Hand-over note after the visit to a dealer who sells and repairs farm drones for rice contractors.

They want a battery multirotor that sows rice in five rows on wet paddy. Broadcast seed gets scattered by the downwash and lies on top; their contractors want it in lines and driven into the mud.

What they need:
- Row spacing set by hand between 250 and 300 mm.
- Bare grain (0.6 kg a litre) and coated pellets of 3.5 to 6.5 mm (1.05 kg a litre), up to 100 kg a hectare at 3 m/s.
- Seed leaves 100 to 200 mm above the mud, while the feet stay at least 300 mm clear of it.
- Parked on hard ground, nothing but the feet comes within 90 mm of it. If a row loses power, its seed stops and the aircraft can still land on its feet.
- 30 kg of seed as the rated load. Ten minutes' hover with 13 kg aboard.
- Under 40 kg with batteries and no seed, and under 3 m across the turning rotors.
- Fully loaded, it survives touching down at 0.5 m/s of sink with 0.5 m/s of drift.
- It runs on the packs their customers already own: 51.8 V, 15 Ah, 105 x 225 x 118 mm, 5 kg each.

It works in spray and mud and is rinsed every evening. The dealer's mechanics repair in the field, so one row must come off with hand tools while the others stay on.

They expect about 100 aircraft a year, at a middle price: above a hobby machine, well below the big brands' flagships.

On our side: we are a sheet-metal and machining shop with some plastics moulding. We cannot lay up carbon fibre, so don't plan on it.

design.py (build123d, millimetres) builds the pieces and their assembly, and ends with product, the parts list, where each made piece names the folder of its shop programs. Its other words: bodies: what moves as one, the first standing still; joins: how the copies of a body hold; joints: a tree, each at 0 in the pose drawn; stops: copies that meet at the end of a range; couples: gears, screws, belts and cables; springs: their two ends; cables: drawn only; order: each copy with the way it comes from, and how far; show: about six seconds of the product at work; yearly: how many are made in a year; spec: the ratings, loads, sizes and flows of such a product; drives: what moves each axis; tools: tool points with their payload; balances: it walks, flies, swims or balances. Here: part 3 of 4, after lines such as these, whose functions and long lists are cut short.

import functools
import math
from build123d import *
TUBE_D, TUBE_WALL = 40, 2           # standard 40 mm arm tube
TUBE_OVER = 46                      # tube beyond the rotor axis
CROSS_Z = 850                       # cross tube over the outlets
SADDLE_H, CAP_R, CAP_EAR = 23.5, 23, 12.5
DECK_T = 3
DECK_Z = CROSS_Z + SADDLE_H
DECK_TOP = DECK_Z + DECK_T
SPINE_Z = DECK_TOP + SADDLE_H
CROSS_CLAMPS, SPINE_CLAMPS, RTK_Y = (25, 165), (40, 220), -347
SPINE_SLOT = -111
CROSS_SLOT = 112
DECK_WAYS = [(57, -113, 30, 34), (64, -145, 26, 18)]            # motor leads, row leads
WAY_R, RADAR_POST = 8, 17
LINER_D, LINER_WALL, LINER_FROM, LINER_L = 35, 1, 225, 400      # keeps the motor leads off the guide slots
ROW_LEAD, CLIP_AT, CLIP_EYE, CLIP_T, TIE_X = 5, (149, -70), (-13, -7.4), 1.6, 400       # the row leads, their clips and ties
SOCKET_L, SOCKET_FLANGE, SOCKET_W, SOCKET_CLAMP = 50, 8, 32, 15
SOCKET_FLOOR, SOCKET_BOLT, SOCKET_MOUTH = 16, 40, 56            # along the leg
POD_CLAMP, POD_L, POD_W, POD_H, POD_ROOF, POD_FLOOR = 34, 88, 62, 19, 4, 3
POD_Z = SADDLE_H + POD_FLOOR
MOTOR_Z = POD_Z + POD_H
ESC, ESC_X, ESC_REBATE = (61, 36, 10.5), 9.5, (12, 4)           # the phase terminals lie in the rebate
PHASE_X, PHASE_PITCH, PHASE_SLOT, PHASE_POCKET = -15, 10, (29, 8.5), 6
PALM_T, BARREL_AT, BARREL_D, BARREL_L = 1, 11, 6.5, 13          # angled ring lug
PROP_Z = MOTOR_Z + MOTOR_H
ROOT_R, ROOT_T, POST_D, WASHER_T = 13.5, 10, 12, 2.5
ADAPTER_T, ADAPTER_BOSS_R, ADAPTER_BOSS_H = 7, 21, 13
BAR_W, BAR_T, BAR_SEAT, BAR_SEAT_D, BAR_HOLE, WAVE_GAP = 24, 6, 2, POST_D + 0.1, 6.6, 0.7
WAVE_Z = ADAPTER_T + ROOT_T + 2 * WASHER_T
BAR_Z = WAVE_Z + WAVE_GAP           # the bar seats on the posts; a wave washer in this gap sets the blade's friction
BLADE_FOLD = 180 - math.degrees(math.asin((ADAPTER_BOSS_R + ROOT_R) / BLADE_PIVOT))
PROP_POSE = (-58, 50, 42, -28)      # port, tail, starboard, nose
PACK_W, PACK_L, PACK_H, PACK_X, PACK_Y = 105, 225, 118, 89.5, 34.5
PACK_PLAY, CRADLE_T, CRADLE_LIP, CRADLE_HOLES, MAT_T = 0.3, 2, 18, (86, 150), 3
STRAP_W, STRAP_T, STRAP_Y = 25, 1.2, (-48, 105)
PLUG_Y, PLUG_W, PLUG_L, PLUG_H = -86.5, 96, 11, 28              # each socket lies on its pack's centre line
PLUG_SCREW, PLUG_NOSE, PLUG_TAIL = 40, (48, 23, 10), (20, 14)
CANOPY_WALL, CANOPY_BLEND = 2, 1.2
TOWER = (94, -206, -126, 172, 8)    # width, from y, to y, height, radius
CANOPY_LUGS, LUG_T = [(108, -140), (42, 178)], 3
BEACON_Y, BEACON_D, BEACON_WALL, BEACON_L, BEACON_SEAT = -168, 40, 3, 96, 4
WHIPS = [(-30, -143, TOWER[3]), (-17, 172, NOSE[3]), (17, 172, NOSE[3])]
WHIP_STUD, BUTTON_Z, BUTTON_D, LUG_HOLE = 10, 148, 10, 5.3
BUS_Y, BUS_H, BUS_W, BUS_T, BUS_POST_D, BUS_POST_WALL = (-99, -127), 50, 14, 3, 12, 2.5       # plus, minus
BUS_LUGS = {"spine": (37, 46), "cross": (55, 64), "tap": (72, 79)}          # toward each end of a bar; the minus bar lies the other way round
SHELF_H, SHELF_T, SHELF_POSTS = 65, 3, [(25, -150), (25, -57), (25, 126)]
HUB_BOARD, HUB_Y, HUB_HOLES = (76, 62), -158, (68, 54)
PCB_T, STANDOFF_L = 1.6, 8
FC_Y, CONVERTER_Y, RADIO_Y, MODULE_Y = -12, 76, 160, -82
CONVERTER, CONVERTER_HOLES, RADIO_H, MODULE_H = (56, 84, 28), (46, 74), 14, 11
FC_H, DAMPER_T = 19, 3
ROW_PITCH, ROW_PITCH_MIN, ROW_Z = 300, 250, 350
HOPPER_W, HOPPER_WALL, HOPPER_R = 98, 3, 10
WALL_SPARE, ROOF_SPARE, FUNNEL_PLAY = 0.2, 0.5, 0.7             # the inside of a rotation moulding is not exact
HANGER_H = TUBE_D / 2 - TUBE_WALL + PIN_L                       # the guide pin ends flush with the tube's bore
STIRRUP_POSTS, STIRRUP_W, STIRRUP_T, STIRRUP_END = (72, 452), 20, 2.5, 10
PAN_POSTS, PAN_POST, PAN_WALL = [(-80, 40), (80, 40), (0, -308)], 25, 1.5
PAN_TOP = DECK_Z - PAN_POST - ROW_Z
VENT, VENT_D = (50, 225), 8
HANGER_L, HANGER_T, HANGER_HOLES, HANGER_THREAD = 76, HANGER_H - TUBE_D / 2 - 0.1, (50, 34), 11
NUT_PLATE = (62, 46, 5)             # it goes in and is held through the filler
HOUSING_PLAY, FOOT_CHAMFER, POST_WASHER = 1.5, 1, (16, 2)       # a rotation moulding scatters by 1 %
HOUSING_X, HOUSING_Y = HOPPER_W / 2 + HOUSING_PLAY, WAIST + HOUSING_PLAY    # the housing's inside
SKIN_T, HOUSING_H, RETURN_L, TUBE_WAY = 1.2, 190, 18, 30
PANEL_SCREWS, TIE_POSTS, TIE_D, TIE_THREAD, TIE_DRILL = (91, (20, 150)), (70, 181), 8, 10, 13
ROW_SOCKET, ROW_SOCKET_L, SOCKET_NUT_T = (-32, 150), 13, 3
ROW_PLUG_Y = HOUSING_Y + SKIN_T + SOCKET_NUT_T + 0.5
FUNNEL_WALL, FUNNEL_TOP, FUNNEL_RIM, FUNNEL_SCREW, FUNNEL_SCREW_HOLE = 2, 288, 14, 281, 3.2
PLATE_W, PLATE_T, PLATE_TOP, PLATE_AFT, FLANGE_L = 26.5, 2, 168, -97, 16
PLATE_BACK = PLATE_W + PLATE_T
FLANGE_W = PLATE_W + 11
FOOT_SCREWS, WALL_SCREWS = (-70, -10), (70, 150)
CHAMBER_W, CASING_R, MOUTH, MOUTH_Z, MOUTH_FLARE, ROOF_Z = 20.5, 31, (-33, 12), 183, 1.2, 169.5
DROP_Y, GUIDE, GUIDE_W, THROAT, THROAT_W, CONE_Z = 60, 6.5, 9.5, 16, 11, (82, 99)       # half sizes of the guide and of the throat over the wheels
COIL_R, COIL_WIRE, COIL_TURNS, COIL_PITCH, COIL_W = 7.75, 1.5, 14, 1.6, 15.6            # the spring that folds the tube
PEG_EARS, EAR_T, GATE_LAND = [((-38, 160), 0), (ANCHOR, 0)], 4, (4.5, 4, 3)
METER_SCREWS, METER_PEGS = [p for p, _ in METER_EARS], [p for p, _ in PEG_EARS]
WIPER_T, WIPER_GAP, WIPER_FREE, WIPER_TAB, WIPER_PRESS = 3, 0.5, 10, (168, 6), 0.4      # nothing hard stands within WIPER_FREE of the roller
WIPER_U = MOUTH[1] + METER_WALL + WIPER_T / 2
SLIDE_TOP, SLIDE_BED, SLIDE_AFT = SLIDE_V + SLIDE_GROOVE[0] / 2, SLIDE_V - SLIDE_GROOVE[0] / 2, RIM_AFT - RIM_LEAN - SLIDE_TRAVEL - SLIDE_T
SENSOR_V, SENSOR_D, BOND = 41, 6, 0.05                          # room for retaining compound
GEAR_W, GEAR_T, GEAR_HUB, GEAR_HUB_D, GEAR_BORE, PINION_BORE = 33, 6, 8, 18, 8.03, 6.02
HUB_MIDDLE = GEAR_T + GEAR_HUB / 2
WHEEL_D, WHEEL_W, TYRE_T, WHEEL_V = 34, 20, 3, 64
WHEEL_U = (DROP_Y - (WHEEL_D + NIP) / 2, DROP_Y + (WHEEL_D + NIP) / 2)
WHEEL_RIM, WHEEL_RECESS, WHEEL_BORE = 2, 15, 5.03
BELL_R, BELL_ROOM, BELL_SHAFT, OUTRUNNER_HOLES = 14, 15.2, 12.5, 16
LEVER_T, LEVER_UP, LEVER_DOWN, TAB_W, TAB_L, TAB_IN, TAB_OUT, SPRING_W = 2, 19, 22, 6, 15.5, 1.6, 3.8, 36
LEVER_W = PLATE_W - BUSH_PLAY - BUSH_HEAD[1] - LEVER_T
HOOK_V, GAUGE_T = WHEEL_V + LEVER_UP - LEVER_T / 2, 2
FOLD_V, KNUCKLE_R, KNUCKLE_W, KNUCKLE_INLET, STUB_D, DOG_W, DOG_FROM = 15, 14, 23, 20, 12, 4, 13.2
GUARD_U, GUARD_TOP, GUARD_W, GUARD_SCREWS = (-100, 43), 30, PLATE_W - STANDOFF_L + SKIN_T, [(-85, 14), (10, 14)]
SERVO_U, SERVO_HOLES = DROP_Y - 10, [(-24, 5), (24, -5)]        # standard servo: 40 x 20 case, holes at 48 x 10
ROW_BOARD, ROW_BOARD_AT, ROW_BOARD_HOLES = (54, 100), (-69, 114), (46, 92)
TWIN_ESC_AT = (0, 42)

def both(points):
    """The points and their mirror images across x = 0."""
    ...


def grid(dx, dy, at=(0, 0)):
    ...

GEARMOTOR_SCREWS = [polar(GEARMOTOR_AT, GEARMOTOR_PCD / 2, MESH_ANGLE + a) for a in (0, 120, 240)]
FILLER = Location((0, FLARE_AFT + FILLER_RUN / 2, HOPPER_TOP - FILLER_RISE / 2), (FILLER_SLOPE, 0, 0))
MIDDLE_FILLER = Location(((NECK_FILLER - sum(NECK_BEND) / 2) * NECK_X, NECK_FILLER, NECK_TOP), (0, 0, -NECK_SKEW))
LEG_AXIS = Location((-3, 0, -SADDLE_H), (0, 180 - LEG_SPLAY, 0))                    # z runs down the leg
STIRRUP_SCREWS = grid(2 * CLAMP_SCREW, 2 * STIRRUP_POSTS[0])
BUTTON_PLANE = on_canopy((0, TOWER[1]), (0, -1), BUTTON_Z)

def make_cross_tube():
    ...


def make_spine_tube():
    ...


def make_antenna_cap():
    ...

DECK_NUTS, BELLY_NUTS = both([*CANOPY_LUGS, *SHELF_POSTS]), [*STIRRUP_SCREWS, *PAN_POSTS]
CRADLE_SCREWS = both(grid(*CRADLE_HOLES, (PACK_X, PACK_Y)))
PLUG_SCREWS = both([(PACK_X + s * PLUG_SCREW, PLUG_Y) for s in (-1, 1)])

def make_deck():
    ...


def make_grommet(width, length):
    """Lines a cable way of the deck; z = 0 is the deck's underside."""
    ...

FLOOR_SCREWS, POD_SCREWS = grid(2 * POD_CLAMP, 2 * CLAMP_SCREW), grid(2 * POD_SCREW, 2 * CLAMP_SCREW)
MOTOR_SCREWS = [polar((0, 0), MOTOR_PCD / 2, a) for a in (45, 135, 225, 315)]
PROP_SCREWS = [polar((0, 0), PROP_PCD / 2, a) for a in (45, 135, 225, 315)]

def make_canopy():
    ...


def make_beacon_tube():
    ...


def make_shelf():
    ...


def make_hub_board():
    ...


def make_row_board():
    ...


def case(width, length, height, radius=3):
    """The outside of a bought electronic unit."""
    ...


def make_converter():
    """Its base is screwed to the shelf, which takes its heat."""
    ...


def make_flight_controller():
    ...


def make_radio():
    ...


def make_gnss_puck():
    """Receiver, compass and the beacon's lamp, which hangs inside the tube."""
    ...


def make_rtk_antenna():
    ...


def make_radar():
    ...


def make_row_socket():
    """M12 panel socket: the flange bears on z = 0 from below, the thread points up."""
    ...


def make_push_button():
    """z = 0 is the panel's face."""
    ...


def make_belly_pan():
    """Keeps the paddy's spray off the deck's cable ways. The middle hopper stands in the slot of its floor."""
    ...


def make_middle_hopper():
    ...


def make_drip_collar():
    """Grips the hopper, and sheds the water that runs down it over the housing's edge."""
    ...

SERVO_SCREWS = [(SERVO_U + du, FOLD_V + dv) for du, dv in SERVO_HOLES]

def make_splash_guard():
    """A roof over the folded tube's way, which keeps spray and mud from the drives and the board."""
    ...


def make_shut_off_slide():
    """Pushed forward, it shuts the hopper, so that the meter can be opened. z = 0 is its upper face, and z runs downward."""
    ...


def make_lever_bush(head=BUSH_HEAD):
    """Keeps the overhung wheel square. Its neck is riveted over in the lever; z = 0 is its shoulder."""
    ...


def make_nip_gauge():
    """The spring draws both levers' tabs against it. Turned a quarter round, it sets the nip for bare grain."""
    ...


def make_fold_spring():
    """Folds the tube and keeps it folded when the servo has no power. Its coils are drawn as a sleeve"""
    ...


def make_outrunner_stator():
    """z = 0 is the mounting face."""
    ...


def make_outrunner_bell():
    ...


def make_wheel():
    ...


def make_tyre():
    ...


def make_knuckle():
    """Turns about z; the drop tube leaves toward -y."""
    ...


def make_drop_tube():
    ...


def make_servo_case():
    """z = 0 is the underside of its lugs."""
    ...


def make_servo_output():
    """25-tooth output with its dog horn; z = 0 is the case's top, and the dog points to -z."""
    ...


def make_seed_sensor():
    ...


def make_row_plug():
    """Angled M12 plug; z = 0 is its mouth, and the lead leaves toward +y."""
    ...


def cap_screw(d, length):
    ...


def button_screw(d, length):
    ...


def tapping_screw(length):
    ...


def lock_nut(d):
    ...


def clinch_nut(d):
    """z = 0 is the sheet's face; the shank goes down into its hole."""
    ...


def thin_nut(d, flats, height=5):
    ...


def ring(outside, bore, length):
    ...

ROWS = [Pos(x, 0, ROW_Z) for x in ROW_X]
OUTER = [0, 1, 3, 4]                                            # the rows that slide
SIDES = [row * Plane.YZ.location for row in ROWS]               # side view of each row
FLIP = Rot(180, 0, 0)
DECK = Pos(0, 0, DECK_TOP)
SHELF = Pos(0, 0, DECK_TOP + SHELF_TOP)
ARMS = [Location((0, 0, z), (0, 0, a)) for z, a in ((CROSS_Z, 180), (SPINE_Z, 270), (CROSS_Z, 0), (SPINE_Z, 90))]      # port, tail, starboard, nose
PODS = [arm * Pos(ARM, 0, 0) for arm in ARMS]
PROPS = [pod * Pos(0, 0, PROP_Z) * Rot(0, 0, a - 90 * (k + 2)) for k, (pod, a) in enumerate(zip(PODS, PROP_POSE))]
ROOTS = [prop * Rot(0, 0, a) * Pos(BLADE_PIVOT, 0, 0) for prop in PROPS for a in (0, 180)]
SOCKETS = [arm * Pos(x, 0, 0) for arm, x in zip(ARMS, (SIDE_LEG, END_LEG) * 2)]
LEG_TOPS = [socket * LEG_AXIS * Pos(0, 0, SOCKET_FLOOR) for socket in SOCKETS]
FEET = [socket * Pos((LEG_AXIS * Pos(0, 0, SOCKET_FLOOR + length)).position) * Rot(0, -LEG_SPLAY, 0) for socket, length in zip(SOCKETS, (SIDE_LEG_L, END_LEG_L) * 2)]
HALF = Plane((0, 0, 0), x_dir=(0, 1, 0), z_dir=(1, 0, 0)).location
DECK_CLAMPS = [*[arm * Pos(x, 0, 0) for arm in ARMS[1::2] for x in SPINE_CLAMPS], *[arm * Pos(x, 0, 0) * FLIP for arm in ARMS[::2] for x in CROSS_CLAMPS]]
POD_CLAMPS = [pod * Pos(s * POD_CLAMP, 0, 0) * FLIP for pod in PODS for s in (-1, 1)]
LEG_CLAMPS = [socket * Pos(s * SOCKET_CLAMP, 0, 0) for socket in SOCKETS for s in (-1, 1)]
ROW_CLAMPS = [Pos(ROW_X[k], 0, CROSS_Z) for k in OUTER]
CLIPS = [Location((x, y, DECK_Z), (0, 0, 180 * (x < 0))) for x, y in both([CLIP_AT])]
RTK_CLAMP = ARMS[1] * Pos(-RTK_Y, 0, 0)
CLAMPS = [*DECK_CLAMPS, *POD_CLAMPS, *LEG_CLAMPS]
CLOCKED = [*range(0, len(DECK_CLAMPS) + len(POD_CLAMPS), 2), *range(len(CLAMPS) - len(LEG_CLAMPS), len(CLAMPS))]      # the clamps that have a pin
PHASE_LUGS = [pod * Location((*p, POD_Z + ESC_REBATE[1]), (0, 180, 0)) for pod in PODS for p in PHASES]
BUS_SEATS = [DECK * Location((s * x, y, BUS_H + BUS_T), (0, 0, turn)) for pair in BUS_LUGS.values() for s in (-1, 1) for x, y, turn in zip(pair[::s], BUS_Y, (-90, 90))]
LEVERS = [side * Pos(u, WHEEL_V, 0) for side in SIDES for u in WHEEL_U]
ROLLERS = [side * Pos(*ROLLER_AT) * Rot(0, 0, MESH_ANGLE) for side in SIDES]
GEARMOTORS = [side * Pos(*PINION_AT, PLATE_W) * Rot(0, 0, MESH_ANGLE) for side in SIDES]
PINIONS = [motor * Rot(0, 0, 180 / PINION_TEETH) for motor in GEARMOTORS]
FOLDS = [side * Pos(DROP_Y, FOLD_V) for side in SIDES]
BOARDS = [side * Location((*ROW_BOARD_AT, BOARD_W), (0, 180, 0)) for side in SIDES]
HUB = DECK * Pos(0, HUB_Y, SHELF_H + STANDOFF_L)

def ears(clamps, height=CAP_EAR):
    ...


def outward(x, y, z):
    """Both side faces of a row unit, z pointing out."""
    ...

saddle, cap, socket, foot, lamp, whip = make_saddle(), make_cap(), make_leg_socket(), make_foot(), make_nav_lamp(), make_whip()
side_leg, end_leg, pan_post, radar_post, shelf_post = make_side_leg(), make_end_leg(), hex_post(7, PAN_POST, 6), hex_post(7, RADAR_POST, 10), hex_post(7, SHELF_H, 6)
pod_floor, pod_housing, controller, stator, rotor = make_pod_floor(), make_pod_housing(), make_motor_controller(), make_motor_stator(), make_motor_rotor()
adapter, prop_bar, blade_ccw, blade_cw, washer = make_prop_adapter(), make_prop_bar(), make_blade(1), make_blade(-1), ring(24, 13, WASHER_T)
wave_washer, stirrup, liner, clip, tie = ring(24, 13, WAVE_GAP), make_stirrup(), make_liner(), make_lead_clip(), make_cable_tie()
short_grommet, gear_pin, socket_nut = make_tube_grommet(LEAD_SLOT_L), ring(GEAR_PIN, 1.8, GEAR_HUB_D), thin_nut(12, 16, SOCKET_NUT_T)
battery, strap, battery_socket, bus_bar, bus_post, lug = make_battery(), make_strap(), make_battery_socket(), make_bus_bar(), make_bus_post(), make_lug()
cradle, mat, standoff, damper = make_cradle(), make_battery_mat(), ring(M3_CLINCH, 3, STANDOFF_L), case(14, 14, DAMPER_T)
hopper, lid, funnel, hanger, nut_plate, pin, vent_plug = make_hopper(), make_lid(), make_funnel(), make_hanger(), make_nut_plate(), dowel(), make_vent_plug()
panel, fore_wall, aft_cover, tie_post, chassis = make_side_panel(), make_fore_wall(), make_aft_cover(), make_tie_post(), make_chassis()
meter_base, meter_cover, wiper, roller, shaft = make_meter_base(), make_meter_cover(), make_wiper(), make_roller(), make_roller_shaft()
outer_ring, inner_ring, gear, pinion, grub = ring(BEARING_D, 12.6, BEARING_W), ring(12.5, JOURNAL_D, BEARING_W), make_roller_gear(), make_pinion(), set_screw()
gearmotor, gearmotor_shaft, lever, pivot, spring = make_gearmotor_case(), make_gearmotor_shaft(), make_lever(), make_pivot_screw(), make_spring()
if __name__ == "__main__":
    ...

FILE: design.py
    wheel_stator, bell, wheel, tyre = make_outrunner_stator(), make_outrunner_bell(), make_wheel(), make_tyre()
    knuckle, drop_tube, servo, servo_output, sensor = make_knuckle(), make_drop_tube(), make_servo_case(), make_servo_output(), make_seed_sensor()
    row_board, twin_controller, row_socket, row_plug = make_row_board(), case(36, 24, 6), make_row_socket(), make_row_plug()
    bush, gauge, fold_spring, guard, slide, collar = make_lever_bush(), make_nip_gauge(), make_fold_spring(), make_splash_guard(), make_shut_off_slide(), make_drip_collar()
    post_washer = ring(POST_WASHER[0], TIE_D, POST_WASHER[1])
    post_places = [row * Pos(0, *p) for row, posts in [*[(row, TIE_POSTS) for row in ROWS], (ROWS[2], STIRRUP_POSTS)] for p in both([posts])]
    bearing_places = [place * turn * Pos(0, 0, CHAMBER_W) for place in ROLLERS for turn in (Pos(), FLIP)]
    fore = Rot(-90, 0, 0)
    panel_places = [row * place for row in ROWS for s in (1, -1) for z in PANEL_SCREWS[1] for place in outward(HOUSING_X + SKIN_T, s * PANEL_SCREWS[0], z)]
    chassis_places = [row * place for row in ROWS for place in [*[Pos(FLANGE_W, y) * FLIP for y in FOOT_SCREWS], *[Pos(FLANGE_W, HOUSING_Y + SKIN_T, z) * fore for z in WALL_SCREWS]]]
    assembly = Compound(children=[
        Pos(0, 0, DECK_Z) * make_deck(),  # Deck-1
        *[Pos(*p, DECK_Z) * FLIP * clinch_nut(4) for p in DECK_NUTS],  # Deck nut
        *[DECK * Pos(*p) * clinch_nut(4) for p in both([CLIP_AT])],  # Clip nut
        *[DECK * Pos(*p) * clinch_nut(4) for p in BELLY_NUTS],  # Belly nut
        *[place * clip for place in CLIPS],  # Lead clip
        *[place * Pos(0, 0, -CLIP_T) * FLIP * button_screw(4, 8) for place in CLIPS],  # Clip screw with thread lock
        *[Pos(x, y, DECK_Z) * make_grommet(*size) for x, y, *size in both(DECK_WAYS[:1])],  # Motor lead grommet
        *[Pos(x, y, DECK_Z) * make_grommet(*size) for x, y, *size in both(DECK_WAYS[1:])],  # Row lead grommet
        Pos(0, 0, CROSS_Z) * make_cross_tube(),  # Cross tube-1
        ARMS[3] * make_spine_tube(),  # Spine tube-1
        *[arm * Pos(LINER_FROM, 0, (LINER_D - TUBE_D) / 2 + TUBE_WALL + BOND) * liner for arm in ARMS[::2]],  # Tube liner
        *[place * short_grommet for place in [*PODS, *[Location((s * CROSS_SLOT, 0, CROSS_Z), (90, 0, 0)) for s in (-1, 1)], *[ARMS[3] * Location((SPINE_SLOT, 0, 0), (s * 90, 0, 0)) for s in (-1, 1)]]],  # Short tube grommet
        *[Pos(s * TIE_X, 0, CROSS_Z) * tie for s in (-1, 1)],  # Cable tie
        *[place * FLIP * HALF * saddle for place in [*CLAMPS, RTK_CLAMP]],  # Saddle
        *[CLAMPS[k] * Pos(0, 0, -SADDLE_H) * pin for k in CLOCKED],  # Clocking pin
        *[place * HALF * cap for place in CLAMPS + ROW_CLAMPS],  # Clamp cap
        *[place * cap_screw(4, 20) for place in ears(CLAMPS + ROW_CLAMPS)],  # Clamp screw with thread lock
        *[place * FLIP * button_screw(4, 10) for place in ears(DECK_CLAMPS, -SADDLE_H - DECK_T) + ears(POD_CLAMPS, -POD_Z)],  # Saddle screw with thread lock
        *[place * FLIP * cap_screw(4, 16) for place in ears(LEG_CLAMPS, -SADDLE_H - SOCKET_FLANGE)],  # Flange screw with thread lock
        *[place * socket for place in SOCKETS],  # Leg socket
        *[place * side_leg for place in LEG_TOPS[::2]],  # Side leg
        *[place * end_leg for place in LEG_TOPS[1::2]],  # End leg
        *[place * LEG_AXIS * Location((0, SOCKET_W / 2, SOCKET_BOLT), (-90, 0, 0)) * cap_screw(4, 40) for place in SOCKETS],  # Leg bolt
        *[place * LEG_AXIS * Location((0, -SOCKET_W / 2, SOCKET_BOLT), (90, 0, 0)) * lock_nut(4) for place in SOCKETS],  # Leg nut
        *[place * foot for place in FEET],  # Foot
        *[pod * Pos(0, 0, SADDLE_H) * pod_floor for pod in PODS],  # Pod floor
        *[pod * Pos(0, 0, POD_Z) * controller for pod in PODS],  # Motor controller
        *[place * lug for place in PHASE_LUGS],  # Phase lug
        *[place * Pos(0, 0, PALM_T) * button_screw(4, 6) for place in PHASE_LUGS],  # Phase screw with thread lock
        *[pod * Pos(0, 0, POD_Z) * pod_housing for pod in PODS],  # Pod housing
        *[pod * Pos(*p, SADDLE_H) * FLIP * cap_screw(4, 10) for pod in PODS for p in POD_SCREWS],  # Pod screw with thread lock
        *[pod * Pos(0, 0, MOTOR_Z) * stator for pod in PODS],  # Motor stator
        *[pod * Pos(0, 0, MOTOR_Z) * Rot(0, 0, a) * rotor for pod, a in zip(PODS, PROP_POSE)],  # Motor rotor
        *[pod * Pos(*p, MOTOR_Z - POD_ROOF) * FLIP * cap_screw(4, 12) for pod in PODS for p in MOTOR_SCREWS],  # Motor screw with thread lock
        *[prop * adapter for prop in PROPS],  # Propeller adapter
        *[prop * Pos(*p, ADAPTER_BOSS_H) * cap_screw(4, 20) for prop in PROPS for p in PROP_SCREWS],  # Adapter screw with thread lock
        *[root * Pos(0, 0, z) * washer for root in ROOTS for z in (ADAPTER_T, WAVE_Z - WASHER_T)],  # Friction washer
        *[root * Pos(0, 0, WAVE_Z) * wave_washer for root in ROOTS],  # Blade wave washer
        *[ROOTS[k] * Pos(0, 0, ADAPTER_T + WASHER_T + ROOT_T / 2) * blade_ccw for k in (0, 1, 4, 5)],  # Propeller blade CCW
        *[ROOTS[k] * Pos(0, 0, ADAPTER_T + WASHER_T + ROOT_T / 2) * blade_cw for k in (2, 3, 6, 7)],  # Propeller blade CW
        *[prop * Pos(0, 0, BAR_Z) * prop_bar for prop in PROPS],  # Propeller bar
        *[root * Pos(0, 0, BAR_Z + BAR_T) * cap_screw(6, 16) for root in ROOTS],  # Blade screw with thread lock
        PODS[0] * Pos(TUBE_OVER, 0, 0) * Rot(0, 90, 0) * lamp,  # Port lamp-1
        PODS[2] * Pos(TUBE_OVER, 0, 0) * Rot(0, 90, 0) * lamp,  # Starboard lamp-1
        *[pod * Pos(TUBE_OVER, 0, 0) * Rot(0, 90, 0) * lamp for pod in PODS[1::2]],  # White lamp
        *[Pos(0, s * STIRRUP_POSTS[0], DECK_Z) * FLIP * stirrup for s in (-1, 1)],  # Stirrup
        *[Pos(*p, DECK_Z - STIRRUP_T) * FLIP * button_screw(4, 10) for p in STIRRUP_SCREWS],  # Stirrup screw with thread lock
        *[Pos(*p, DECK_Z) * FLIP * pan_post for p in PAN_POSTS],  # Pan post
        ROWS[2] * make_belly_pan(),  # Belly pan-1
        *[ROWS[2] * Pos(*p, PAN_TOP - PAN_WALL) * FLIP * button_screw(4, 8) for p in PAN_POSTS],  # Pan screw with locking patch
        *[place * FLIP * radar_post for place in ears([RTK_CLAMP], DECK_Z - SPINE_Z)],  # Radar post
        RTK_CLAMP * HALF * make_antenna_cap(),  # Antenna cap-1
        RTK_CLAMP * Pos(0, 0, SADDLE_H) * Rot(0, 0, 90) * make_rtk_antenna(),  # RTK antenna-1
        *[place * cap_screw(4, 35) for place in ears([RTK_CLAMP], SADDLE_H + 4)],  # Antenna screw with locking patch
        Pos(0, RTK_Y, DECK_Z - RADAR_POST) * FLIP * make_radar(),  # Radar-1
        *[place * FLIP * cap_screw(4, 10) for place in ears([RTK_CLAMP], DECK_Z - RADAR_POST - 2 - SPINE_Z)],  # Radar screw with locking patch
        *[DECK * Pos(*p) * cradle for p in both([(PACK_X, PACK_Y)])],  # Battery cradle
        *[DECK * Pos(*p, CRADLE_T) * button_screw(3, 5) for p in CRADLE_SCREWS],  # Cradle screw with thread lock
        *[DECK * Pos(*p, CRADLE_T) * mat for p in both([(PACK_X, PACK_Y)])],  # Battery mat
        *[DECK * Pos(*p, CRADLE_T + MAT_T) * battery for p in both([(PACK_X, PACK_Y)])],  # Battery
        *[DECK * Pos(*p) * strap for p in both([(PACK_X, y) for y in STRAP_Y])],  # Battery strap
        *[DECK * Pos(*p) * battery_socket for p in both([(PACK_X, PLUG_Y)])],  # Battery socket
        *[Pos(*p, DECK_Z) * FLIP * button_screw(4, 10) for p in PLUG_SCREWS],  # Socket screw with thread lock
        *[DECK * Pos(*p, PLUG_TAIL[1]) * bus_post for p in both([(PACK_X, y) for y in BUS_Y])],  # Bus post
        *[DECK * Location((0, y, BUS_H), (0, 0, turn)) * bus_bar for y, turn in zip(BUS_Y, (0, 180))],  # Bus bar
        *[DECK * Pos(*p, BUS_H + BUS_T) * cap_screw(6, 50) for p in both([(PACK_X, y) for y in BUS_Y])],  # Bar screw with thread lock
        *[place * Pos(0, 0, -BUS_T) * FLIP * clinch_nut(4) for place in BUS_SEATS],  # Bar nut
        *[place * (Pos(0, 0, PALM_T) * FLIP if k >= 8 else Pos()) * lug for k, place in enumerate(BUS_SEATS)],  # Bar lug
        *[place * Pos(0, 0, PALM_T) * button_screw(4, 8) for place in BUS_SEATS],  # Lug screw with thread lock
        *[DECK * Pos(*p) * shelf_post for p in both(SHELF_POSTS)],  # Shelf post
        DECK * Pos(0, 0, SHELF_H) * make_shelf(),  # Shelf-1
        *[SHELF * Pos(*p) * button_screw(4, 10) for p in both(SHELF_POSTS)],  # Shelf screw with thread lock
        *[HUB * Pos(*p, -STANDOFF_L) * standoff for p in grid(*HUB_HOLES)],  # Hub standoff
        HUB * make_hub_board(),  # Hub board-1
        *[HUB * Pos(*p, PCB_T) * button_screw(3, 6) for p in grid(*HUB_HOLES)],  # Hub board screw with thread lock
        *[SHELF * Pos(*p) * damper for p in grid(28, 52, (0, FC_Y))],  # Damper
        SHELF * Pos(0, FC_Y, DAMPER_T) * make_flight_controller(),  # Flight controller-1
        SHELF * Pos(0, MODULE_Y) * case(24, 36, MODULE_H),  # Power module-1
        SHELF * Pos(0, CONVERTER_Y) * make_converter(),  # Converter-1
        *[DECK * Pos(*p, SHELF_H) * FLIP * button_screw(3, 8) for p in grid(*CONVERTER_HOLES, (0, CONVERTER_Y))],  # Converter screw with thread lock
        SHELF * Pos(0, RADIO_Y) * make_radio(),  # Radio-1
        DECK * make_canopy(),  # Canopy-1
        *[DECK * Pos(*p, LUG_T) * ring(9, 4.3, 0.5) for p in both(CANOPY_LUGS)],  # Canopy washer
        *[DECK * Pos(*p, LUG_T + 0.5) * button_screw(4, 10) for p in both(CANOPY_LUGS)],  # Canopy screw
        DECK * Pos(0, BEACON_Y, TOWER[3]) * make_beacon_tube(),  # Beacon tube-1
        DECK * Pos(0, BEACON_Y, TOWER[3] + BEACON_L) * make_gnss_puck(),  # GNSS puck-1
        *[DECK * Pos(x, y, z - CANOPY_WALL) * FLIP * thin_nut(6, 10, 3) for x, y, z in WHIPS],  # Antenna nut
        *[DECK * Pos(*p) * whip for p in WHIPS],  # Whip antenna
        DECK * BUTTON_PLANE.location * make_push_button(),  # Arming button-1
        DECK * BUTTON_PLANE.offset(-CANOPY_WALL).location * FLIP * thin_nut(BUTTON_D, 16),  # Button nut-1
        *[ROWS[k] * hopper for k in OUTER],  # Hopper
        ROWS[2] * make_middle_hopper(),  # Middle hopper-1
        *[row * (FILLER if k in OUTER else MIDDLE_FILLER) * lid for k, row in enumerate(ROWS)],  # Lid
        *[row * Location((-HOPPER_W / 2, *VENT), (0, -90, 0)) * vent_plug for row in ROWS],  # Vent plug
        *[row * Pos(0, 0, HOUSING_H) * collar for row in ROWS],  # Drip collar
        *[place * hanger for place in ROW_CLAMPS],  # Hanger
        *[place * Pos(0, 0, -HANGER_H) * pin for place in ROW_CLAMPS],  # Guide pin
        *[place * Pos(0, 0, -HANGER_H - HOPPER_WALL - ROOF_SPARE - NUT_PLATE[2]) * nut_plate for place in ROW_CLAMPS],  # Nut plate

        *[place * Pos(*p, HANGER_T - HANGER_H) * cap_screw(4, 12) for place in ROW_CLAMPS for p in grid(*HANGER_HOLES)],  # Hanger screw with thread lock
        *[row * funnel for row in ROWS],  # Funnel
        *[row * place * tapping_screw(9.5) for row in ROWS for place in outward(HOPPER_W / 2, 0, FUNNEL_SCREW)],  # Funnel screw
        *[place * Rot(0, 90, 0) * tie_post for place in post_places],  # Tie post
        *[place * end * post_washer for place in post_places for end in outward(HOUSING_X - POST_WASHER[1], 0, 0)],  # Post washer
        *[place * end * button_screw(4, 10) for k, place in enumerate(post_places) for end in outward(HOUSING_X + (SKIN_T if k < 2 * len(ROWS) else STIRRUP_T), 0, 0)],  # Tie screw with thread lock
        *[row * Rot(0, 0, a) * panel for row in ROWS for a in (180, 0)],  # Side panel
        *[row * fore_wall for row in ROWS],  # Fore wall
        *[row * Rot(0, 0, 180) * aft_cover for row in ROWS],  # Aft cover
        *[place * Pos(0, 0, -2 * SKIN_T) * FLIP * clinch_nut(3) for place in panel_places],  # Panel nut
        *[place * button_screw(3, 5) for place in panel_places],  # Panel screw with thread lock
        *[side * Pos(0, 0, PLATE_W) * chassis for side in SIDES],  # Chassis
        *[place * Pos(0, 0, -SKIN_T - PLATE_T) * FLIP * clinch_nut(3) for place in chassis_places],  # Flange nut
        *[place * button_screw(3, 5) for place in chassis_places],  # Chassis screw with thread lock
        *[side * Pos(*p, PLATE_BACK) * clinch_nut(3) for side in SIDES for p in METER_SCREWS],  # Meter nut
        *[side * meter_base for side in SIDES],  # Meter base
        *[side * meter_cover for side in SIDES],  # Meter cover
        *[side * Pos(*p, -EAR_T) * FLIP * cap_screw(3, 35) for side in SIDES for p in METER_SCREWS],  # Meter screw with thread lock
        *[side * Plane((WIPER_U, WIPER_TAB[0], 0), x_dir=(0, 0, -1), z_dir=(1, 0, 0)).location * wiper for side in SIDES],  # Wiper
        *[side * Plane.XZ.offset(-SLIDE_TOP).location * slide for side in SIDES],  # Shut-off slide
        *[place * outer_ring for place in bearing_places],  # Bearing outer ring
        *[place * inner_ring for place in bearing_places],  # Bearing inner ring
        *[place * shaft for place in ROLLERS],  # Roller shaft
        *[place * roller for place in ROLLERS],  # Roller
        *[place * Pos(0, 0, GEAR_W) * gear for place in ROLLERS],  # Roller gear
        *[place * Location((-GEAR_HUB_D / 2, 0, GEAR_W + HUB_MIDDLE), (0, 90, 0)) * gear_pin for place in ROLLERS],  # Gear pin
        *[place * gearmotor for place in GEARMOTORS],  # Gearmotor case
        *[place * gearmotor_shaft for place in PINIONS],  # Gearmotor shaft
        *[side * Pos(*p, PLATE_BACK) * button_screw(3, 6) for side in SIDES for p in GEARMOTOR_SCREWS],  # Gearmotor screw with thread lock
        *[place * Pos(0, 0, GEAR_W - PLATE_W) * pinion for place in PINIONS],  # Pinion
        *[place * Location((2.5 + 6, 0, GEAR_W - PLATE_W + HUB_MIDDLE), (0, 90, 0)) * grub for place in PINIONS],  # Pinion set screw with thread lock
        *[place * Pos(0, 0, LEVER_W) * lever for place in LEVERS],  # Lever
        *[place * Pos(0, -LEVER_DOWN, LEVER_W) * bush for place in LEVERS],  # Lever bush
        *[place * Pos(0, -LEVER_DOWN, PLATE_W) * FLIP * pivot for place in LEVERS],  # Pivot screw
        *[place * Pos(0, -LEVER_DOWN, PLATE_BACK) * lock_nut(3) for place in LEVERS],  # Pivot nut
        *[side * Location((WHEEL_U[0] + TAB_W / 2, HOOK_V, SPRING_W), (0, 90, 0)) * spring for side in SIDES],  # Lever spring
        *[side * Pos(DROP_Y, HOOK_V, PLATE_BACK) * gauge for side in SIDES],  # Nip gauge
        *[side * Pos(DROP_Y, HOOK_V, PLATE_W) * FLIP * clinch_nut(3) for side in SIDES],  # Gauge nut
        *[side * Pos(DROP_Y, HOOK_V, PLATE_BACK + GAUGE_T) * button_screw(3, 6) for side in SIDES],  # Gauge screw with locking patch
        *[place * Pos(0, 0, LEVER_W) * FLIP * wheel_stator for place in LEVERS],  # Wheel motor stator
        *[place * Pos(0, 0, LEVER_W) * FLIP * bell for place in LEVERS],  # Wheel motor rotor
        *[place * Pos(0, s * OUTRUNNER_HOLES / 2, LEVER_W + LEVER_T) * button_screw(3, 6) for place in LEVERS for s in (-1, 1)],  # Wheel motor screw with thread lock
        *[place * wheel for place in LEVERS],  # Ejector wheel
        *[place * tyre for place in LEVERS],  # Ejector tyre
        *[place * Pos(0, 0, WHEEL_RECESS - WHEEL_W / 2) * FLIP * lock_nut(5) for place in LEVERS],  # Wheel nut
        *[place * knuckle for place in FOLDS],  # Knuckle
        *[place * Pos(0, 0, -COIL_W) * fold_spring for place in FOLDS],  # Fold spring
        *[row * Pos(0, DROP_Y, -ROW_Z) * drop_tube for row in ROWS],  # Drop tube
        *[side * Pos(SERVO_U, FOLD_V, PLATE_BACK) * servo for side in SIDES],  # Servo case
        *[place * Pos(0, 0, PLATE_BACK - 7.1) * servo_output for place in FOLDS],  # Servo output
        *[side * Pos(*p, PLATE_BACK + 2.5) * button_screw(3, 10) for side in SIDES for p in SERVO_SCREWS],  # Servo screw
        *[side * Pos(*p, PLATE_W) * FLIP * lock_nut(3) for side in SIDES for p in SERVO_SCREWS],  # Servo nut
        *[side * Pos(DROP_Y, SENSOR_V, -THROAT_W - 8) * FLIP * sensor for side in SIDES],  # Seed sensor
        *[side * guard for side in SIDES],  # Splash guard
        *[side * Pos(*p, PLATE_W - STANDOFF_L) * standoff for side in SIDES for p in GUARD_SCREWS],  # Guard standoff
        *[side * Pos(*p, PLATE_BACK) * button_screw(3, 6) for side in SIDES for p in GUARD_SCREWS],  # Guard screw with thread lock
        *[side * Pos(*TWIN_ESC_AT, PLATE_W) * FLIP * twin_controller for side in SIDES],  # Wheel controller
        *[place * Pos(*p, -STANDOFF_L) * standoff for place in BOARDS for p in grid(*ROW_BOARD_HOLES)],  # Board standoff
        *[place * row_board for place in BOARDS],  # Row board
        *[place * Pos(*p, PCB_T) * button_screw(3, 6) for place in BOARDS for p in grid(*ROW_BOARD_HOLES)],  # Board screw with thread lock
        *[row * Pos(ROW_SOCKET[0], HOUSING_Y, ROW_SOCKET[1]) * fore * row_socket for row in ROWS],  # Row socket
        *[row * Pos(ROW_SOCKET[0], HOUSING_Y + SKIN_T, ROW_SOCKET[1]) * fore * socket_nut for row in ROWS],  # Socket nut
        *[row * Pos(ROW_SOCKET[0], ROW_PLUG_Y, ROW_SOCKET[1]) * fore * Rot(0, 0, 180) * row_plug for row in ROWS],  # Row plug
    ])


# ================================================================ the product
def of(piece, index=0, each=1):
    """The names of the index-th set of so many copies."""
    return [f"{piece}-{index * each + k + 1}" for k in range(each)]


def one(piece, index=0):
    return f"{piece}-{index + 1}"


def at(place, *point):
    return [round(v, 3) for v in (place * Pos(*point)).position]


def way(place, *direction):
    return [round(v, 5) for v in (place * Pos(*direction)).position - place.position]


def put(copies, source=None, travel=None, **words):
    return {"put": copies, **({"from": list(source), "travel": travel} if source else {}), **words}


def cable(d, colour, *runs):
    """A lead along corner points, bent at three and a half diameters. Each run is (body, place, points)."""
    corners = [(body, (place * Pos(*p)).position) for body, place, points in runs for p in points]
    legs = [b[1] - a[1] for a, b in zip(corners, corners[1:])]
    through = [(corners[0][0], corners[0][1], legs[0])]
    for k, (before, after) in enumerate(zip(legs, legs[1:]), 1):
        room = min(before.length * (0.98 if k == 1 else 0.49), after.length * (0.98 if k == len(legs) - 1 else 0.49))
        cut = min(max(3.5 * d * math.tan(math.radians(before.get_angle(after)) / 2), d), room)
        through += [(corners[k][0], corners[k][1] - before.normalized() * cut, before), (corners[k][0], corners[k][1] + after.normalized() * cut, after)]
    through.append((corners[-1][0], corners[-1][1], legs[-1]))
    return {"d": d, "finish": f"{colour} rubber", "through": [[body, [round(v, 2) for v in p], [round(v, 3) for v in t.normalized()]] for body, p, t in through]}


def service_loop(start, end, turns):
    """Spare lead in an upright zigzag along y, so that the canopy can be lifted and its plugs reached."""
    levels = [start[2] + (end[2] - start[2]) * share for share in (0.2, 0.5, 0.8)]
    ys = [start[1], *turns, end[1]]
    return [start, *[(end[0], y, z) for k, z in enumerate(levels) for y in ys[k:k + 2]], end]


def posted(index):
    """A pair of tie posts goes through a hopper; the rubber washers on their ends keep them there."""
    return [put(of("Tie post", index, 2), X, 110), put(of("Post washer", index, 4)[::2], NX, 10), put(of("Post washer", index, 4)[1::2], X, 10)]


X, Y, Z, NX, NY, NZ = (1, 0, 0), (0, 1, 0), (0, 0, 1), (-1, 0, 0), (0, -1, 0), (0, 0, -1)
BARREL_Y = (BUS_Y[0] - BARREL_AT, BUS_Y[1] + BARREL_AT)
ROTOR_NAMES = ("port", "tail", "starboard", "nose")
BLADES = [one("Propeller blade CCW" if k % 4 < 2 else "Propeller blade CW", k // 4 * 2 + k % 2) for k in range(8)]
LEGS = [one("End leg" if k % 2 else "Side leg", k // 2) for k in range(4)]
LAMPS = ["Port lamp-1", "White lamp-1", "Starboard lamp-1", "White lamp-2"]
ROW_FIXED = {"Lid": 1, "Vent plug": 1, "Funnel": 1, "Funnel screw": 2, "Tie post": 2, "Tie screw with thread lock": 4, "Side panel": 2, "Fore wall": 1, "Aft cover": 1, "Panel screw with thread lock": 8, "Chassis": 1,
             "Chassis screw with thread lock": 4, "Meter base": 1, "Meter cover": 1, "Meter screw with thread lock": 4, "Wiper": 1, "Bearing outer ring": 2, "Gearmotor case": 1, "Gearmotor screw with thread lock": 3,
             "Pivot screw": 2, "Pivot nut": 2, "Lever spring": 1, "Servo case": 1, "Servo screw": 2, "Servo nut": 2, "Seed sensor": 1, "Wheel controller": 1, "Board standoff": 4, "Row board": 1,
             "Board screw with thread lock": 4, "Panel nut": 8, "Flange nut": 4, "Meter nut": 4, "Row socket": 1, "Socket nut": 1, "Row plug": 1, "Drip collar": 1, "Post washer": 4, "Nip gauge": 1, "Gauge nut": 1,
             "Gauge screw with locking patch": 1, "Fold spring": 1, "Splash guard": 1, "Guard standoff": 2, "Guard screw with thread lock": 2}
bodies, joints, drives, stops, couples, springs, joins, cables, order = {"frame": ["Deck-1"]}, [], [], [], [], [], [], [], []

# The airframe
CLAMP_SCREWS, SADDLE_SCREWS, TIE_SCREWS, RTK_SADDLE = "Clamp screw with thread lock", "Saddle screw with thread lock", "Tie screw with thread lock", one("Saddle", len(CLAMPS))
DECK_NUT_NAMES, TOP_NUT_NAMES, GROMMETS = of("Deck nut", 0, len(DECK_NUTS)), of("Clip nut", 0, 2) + of("Belly nut", 0, len(BELLY_NUTS)), of("Short tube grommet", 0, 8)
order += [put(["Deck-1"]), put(DECK_NUT_NAMES, NZ, 10), put(TOP_NUT_NAMES, Z, 10), put(of("Lead clip", 0, 2), NZ, 20), put(of("Clip screw with thread lock", 0, 2), NZ, 20),
          put(of("Battery cradle", 0, 2), Z, 20), put(of("Cradle screw with thread lock", 0, 8), Z, 25), put(of("Battery mat", 0, 2), Z, 30),
          put([*of("Motor lead grommet", 0, 2), *of("Row lead grommet", 0, 2)], Z, 10),
          put([*of("Saddle", 0, 4), RTK_SADDLE], Z, 30), put([*of(SADDLE_SCREWS, 0, 8), *of("Radar post", 0, 2)], NZ, 20), put(of("Saddle", 1, 4), NZ, 30), put(of(SADDLE_SCREWS, 1, 8), Z, 20),
          put(of("Clocking pin", 0, 2), Z, 30), put(of("Clocking pin", 1, 2), NZ, 30), put(of("Battery socket", 0, 2), Z, 30), put(of("Socket screw with thread lock", 0, 4), NZ, 15),
          put([*of("Stirrup", 0, 2), *of("Pan post", 0, 3)], NZ, 20), put(of("Stirrup screw with thread lock", 0, 4), NZ, 20),
          {"group": "spine", "steps": [put(["Spine tube-1"]), put(GROMMETS[1:4:2], Z, 10), put(GROMMETS[6:7], NX, 10), put(GROMMETS[7:], X, 10)]},
          put(["@spine"], Z, 50), put([*of("Clamp cap", 0, 4), "Antenna cap-1"], Z, 40), put([*of(CLAMP_SCREWS, 0, 8), "RTK antenna-1"], Z, 30), put(of("Antenna screw with locking patch", 0, 2), Z, 50),
          {"group": "cross", "steps": [put(["Cross tube-1"]), put(["Tube liner-1"], NX, 700), put(["Tube liner-2"], X, 700), put(GROMMETS[0:4:2], Z, 10), put(GROMMETS[4:6], NY, 10)]},
          put(["@cross"], NZ, 50), put(of("Clamp cap", 1, 4), NZ, 40), put(of(CLAMP_SCREWS, 1, 8), NZ, 30),
          put(of("Cable tie", 0, 2), in_place="tied"), put(["Radar-1"], NZ, 30), put(of("Radar screw with locking patch", 0, 2), NZ, 30)]
joins += [[one("Clamp cap", k), "Spine tube-1" if k < 4 else "Cross tube-1", "clamp"] for k in range(8)] + [["Antenna cap-1", "Spine tube-1", "clamp"]]
joins += [*[[name, "Deck-1", "press"] for name in DECK_NUT_NAMES + TOP_NUT_NAMES], *[[name, "Cross tube-1", "tie"] for name in of("Cable tie", 0, 2)]]
joins += [*[[one("Clocking pin", j), one("Saddle", k), "press"] for j, k in enumerate(CLOCKED)], *[[name, "Cross tube-1", "glue"] for name in of("Tube liner", 0, 2)]]

for k, name in enumerate(ROTOR_NAMES):
    tube, pod, rotor_body = "Spine tube-1" if k % 2 else "Cross tube-1", PODS[k], f"{name} rotor"
    motor = [one("Motor stator", k), one("Motor rotor", k)]
    bodies[rotor_body] = [motor[1], one("Propeller adapter", k), one("Propeller bar", k), *of("Adapter screw with thread lock", k, 4), *of("Friction washer", k, 4), *of("Blade wave washer", k, 2),
                          *of("Blade screw with thread lock", k, 2)]
    joints.append({"name": rotor_body, "type": "hinge", "on": "frame", "moves": rotor_body, "at": at(pod, 0, 0, PROP_Z), "axis": Z})
    drives.append({"joint": rotor_body, "by": motor, "rated": 6.5, "peak": 12, "speed": 4400 * 6, "brake": False})
    for j in (2 * k, 2 * k + 1):
        fold = f"{name} blade {j % 2 + 1}"
        bodies[fold] = [BLADES[j]]
        # A wave washer presses both friction washers on the blade's root; it is drawn as the ring that its waves fill
        joints.append({"name": fold, "type": "hinge", "on": rotor_body, "moves": fold, "at": at(ROOTS[j], 0, 0, BAR_Z / 2), "axis": Z, "range": [-round(BLADE_FOLD, 1), round(BLADE_FOLD, 1)],
                       "holds_by": [one("Friction washer", 2 * j + 1), BLADES[j]]})
        stops += [{"joint": fold, "at": s * round(BLADE_FOLD, 1), "between": [BLADES[j], one("Propeller adapter", k)]} for s in (-1, 1)]
    joins += [[one("Motor controller", k), one("Pod housing", k), "glue"], [LAMPS[k], tube, "glue"], [one("Foot", k), LEGS[k], "glue"], [LEGS[k], one("Leg socket", k), "glue"],
              *[[cap_name, tube, "clamp"] for cap_name in of("Clamp cap", 4 + k, 2) + of("Clamp cap", 8 + k, 2)]]
    order += [{"group": f"{name} motor", "steps": [put([one("Pod housing", k)]), put(motor, Z, 30), put(of("Motor screw with thread lock", k, 4), NZ, 40),
                                                   put([one("Motor controller", k)], NZ, 30), put(of("Phase lug", k, 3), NZ, 30), put(of("Phase screw with thread lock", k, 3), NZ, 20)]},
              {"group": f"{name} pod", "steps": [put([one("Pod floor", k)]), put(of("Saddle", 4 + k, 2), NZ, 20), put(of(SADDLE_SCREWS, 4 + k, 4), Z, 20), put([one("Clocking pin", 4 + k)], NZ, 30),
                                                 put([f"@{name} motor"], Z, 40), put(of("Pod screw with thread lock", k, 4), NZ, 40)]},
              put([f"@{name} pod"], Z, 40), put(of("Clamp cap", 4 + k, 2), NZ, 30), put(of(CLAMP_SCREWS, 4 + k, 4), NZ, 30), put([LAMPS[k]], way(pod, 1, 0, 0), 30),
              {"group": f"{name} leg", "steps": [put([one("Leg socket", k)]), put(of("Saddle", 8 + k, 2), Z, 20), put(of("Flange screw with thread lock", k, 4), NZ, 25), put(of("Clocking pin", 4 + k, 2), Z, 30),
                                                 put([LEGS[k]], way(LEG_TOPS[k], 0, 0, 1), 60), put([one("Leg bolt", k)], way(pod, 0, 1, 0), 60), put([one("Leg nut", k)], way(pod, 0, -1, 0), 20),
                                                 put([one("Foot", k)], way(LEG_TOPS[k], 0, 0, 1), 50)]},
              put([f"@{name} leg"], NZ, 30), put(of("Clamp cap", 8 + k, 2), Z, 30), put(of(CLAMP_SCREWS, 8 + k, 4), Z, 30)]
    # Controller to bus bars and flight controller inside the tube; three phases to the motor; the lamp's lead
    side = (-1, 1, 1, -1)[k]
    lugs = BUS_LUGS["spine" if k % 2 else "cross"][::side]
    link = (lugs[0], BARREL_Y[1] - 1) if k < 2 else (lugs[1], BARREL_Y[0] + 1)
    for d, colour, start, lane, (x, y) in ((3, "grey", -2, 5.4, link), (5, "red", 3.5, 1, (lugs[0], BARREL_Y[0])), (5, "black", 9.5, -4.2, (lugs[1], BARREL_Y[1]))):
        rise, leave, level = side * x, side * (CROSS_SLOT + start - 3.5), (SPINE_Z if k % 2 else CROSS_Z) - DECK_TOP + lane
        run = [(0, y, level), (rise, y, level)] if k % 2 else [(leave, 0, level), (leave, -40, level), (leave, y, lane - 19), (rise, y, lane - 19)]
        port = side * (19 - 5 * (k % 2))
        tail = [(rise, y, BUS_H + BUS_T + PALM_T - BARREL_L)] if d == 5 else [(rise, y, 87), (port, y + 14, 87), (port, FC_Y - 35, 87)]
        cables.append(cable(d, colour, ("frame", pod, [(start, 0, POD_Z), (start, 0, lane)]), ("frame", DECK, run + tail)))
    cables += [cable(5, "black", ("frame", place, [(BARREL_AT, 0, PALM_T - BARREL_L), (BARREL_AT, 0, ESC_REBATE[1] - POD_H - PHASE_POCKET)])) for place in PHASE_LUGS[3 * k:3 * k + 3]]
    cables.append(cable(2, "black", ("frame", pod, [(15, 0, POD_Z), (15, 0, 8), (TUBE_OVER - 12, 0, 8)])))
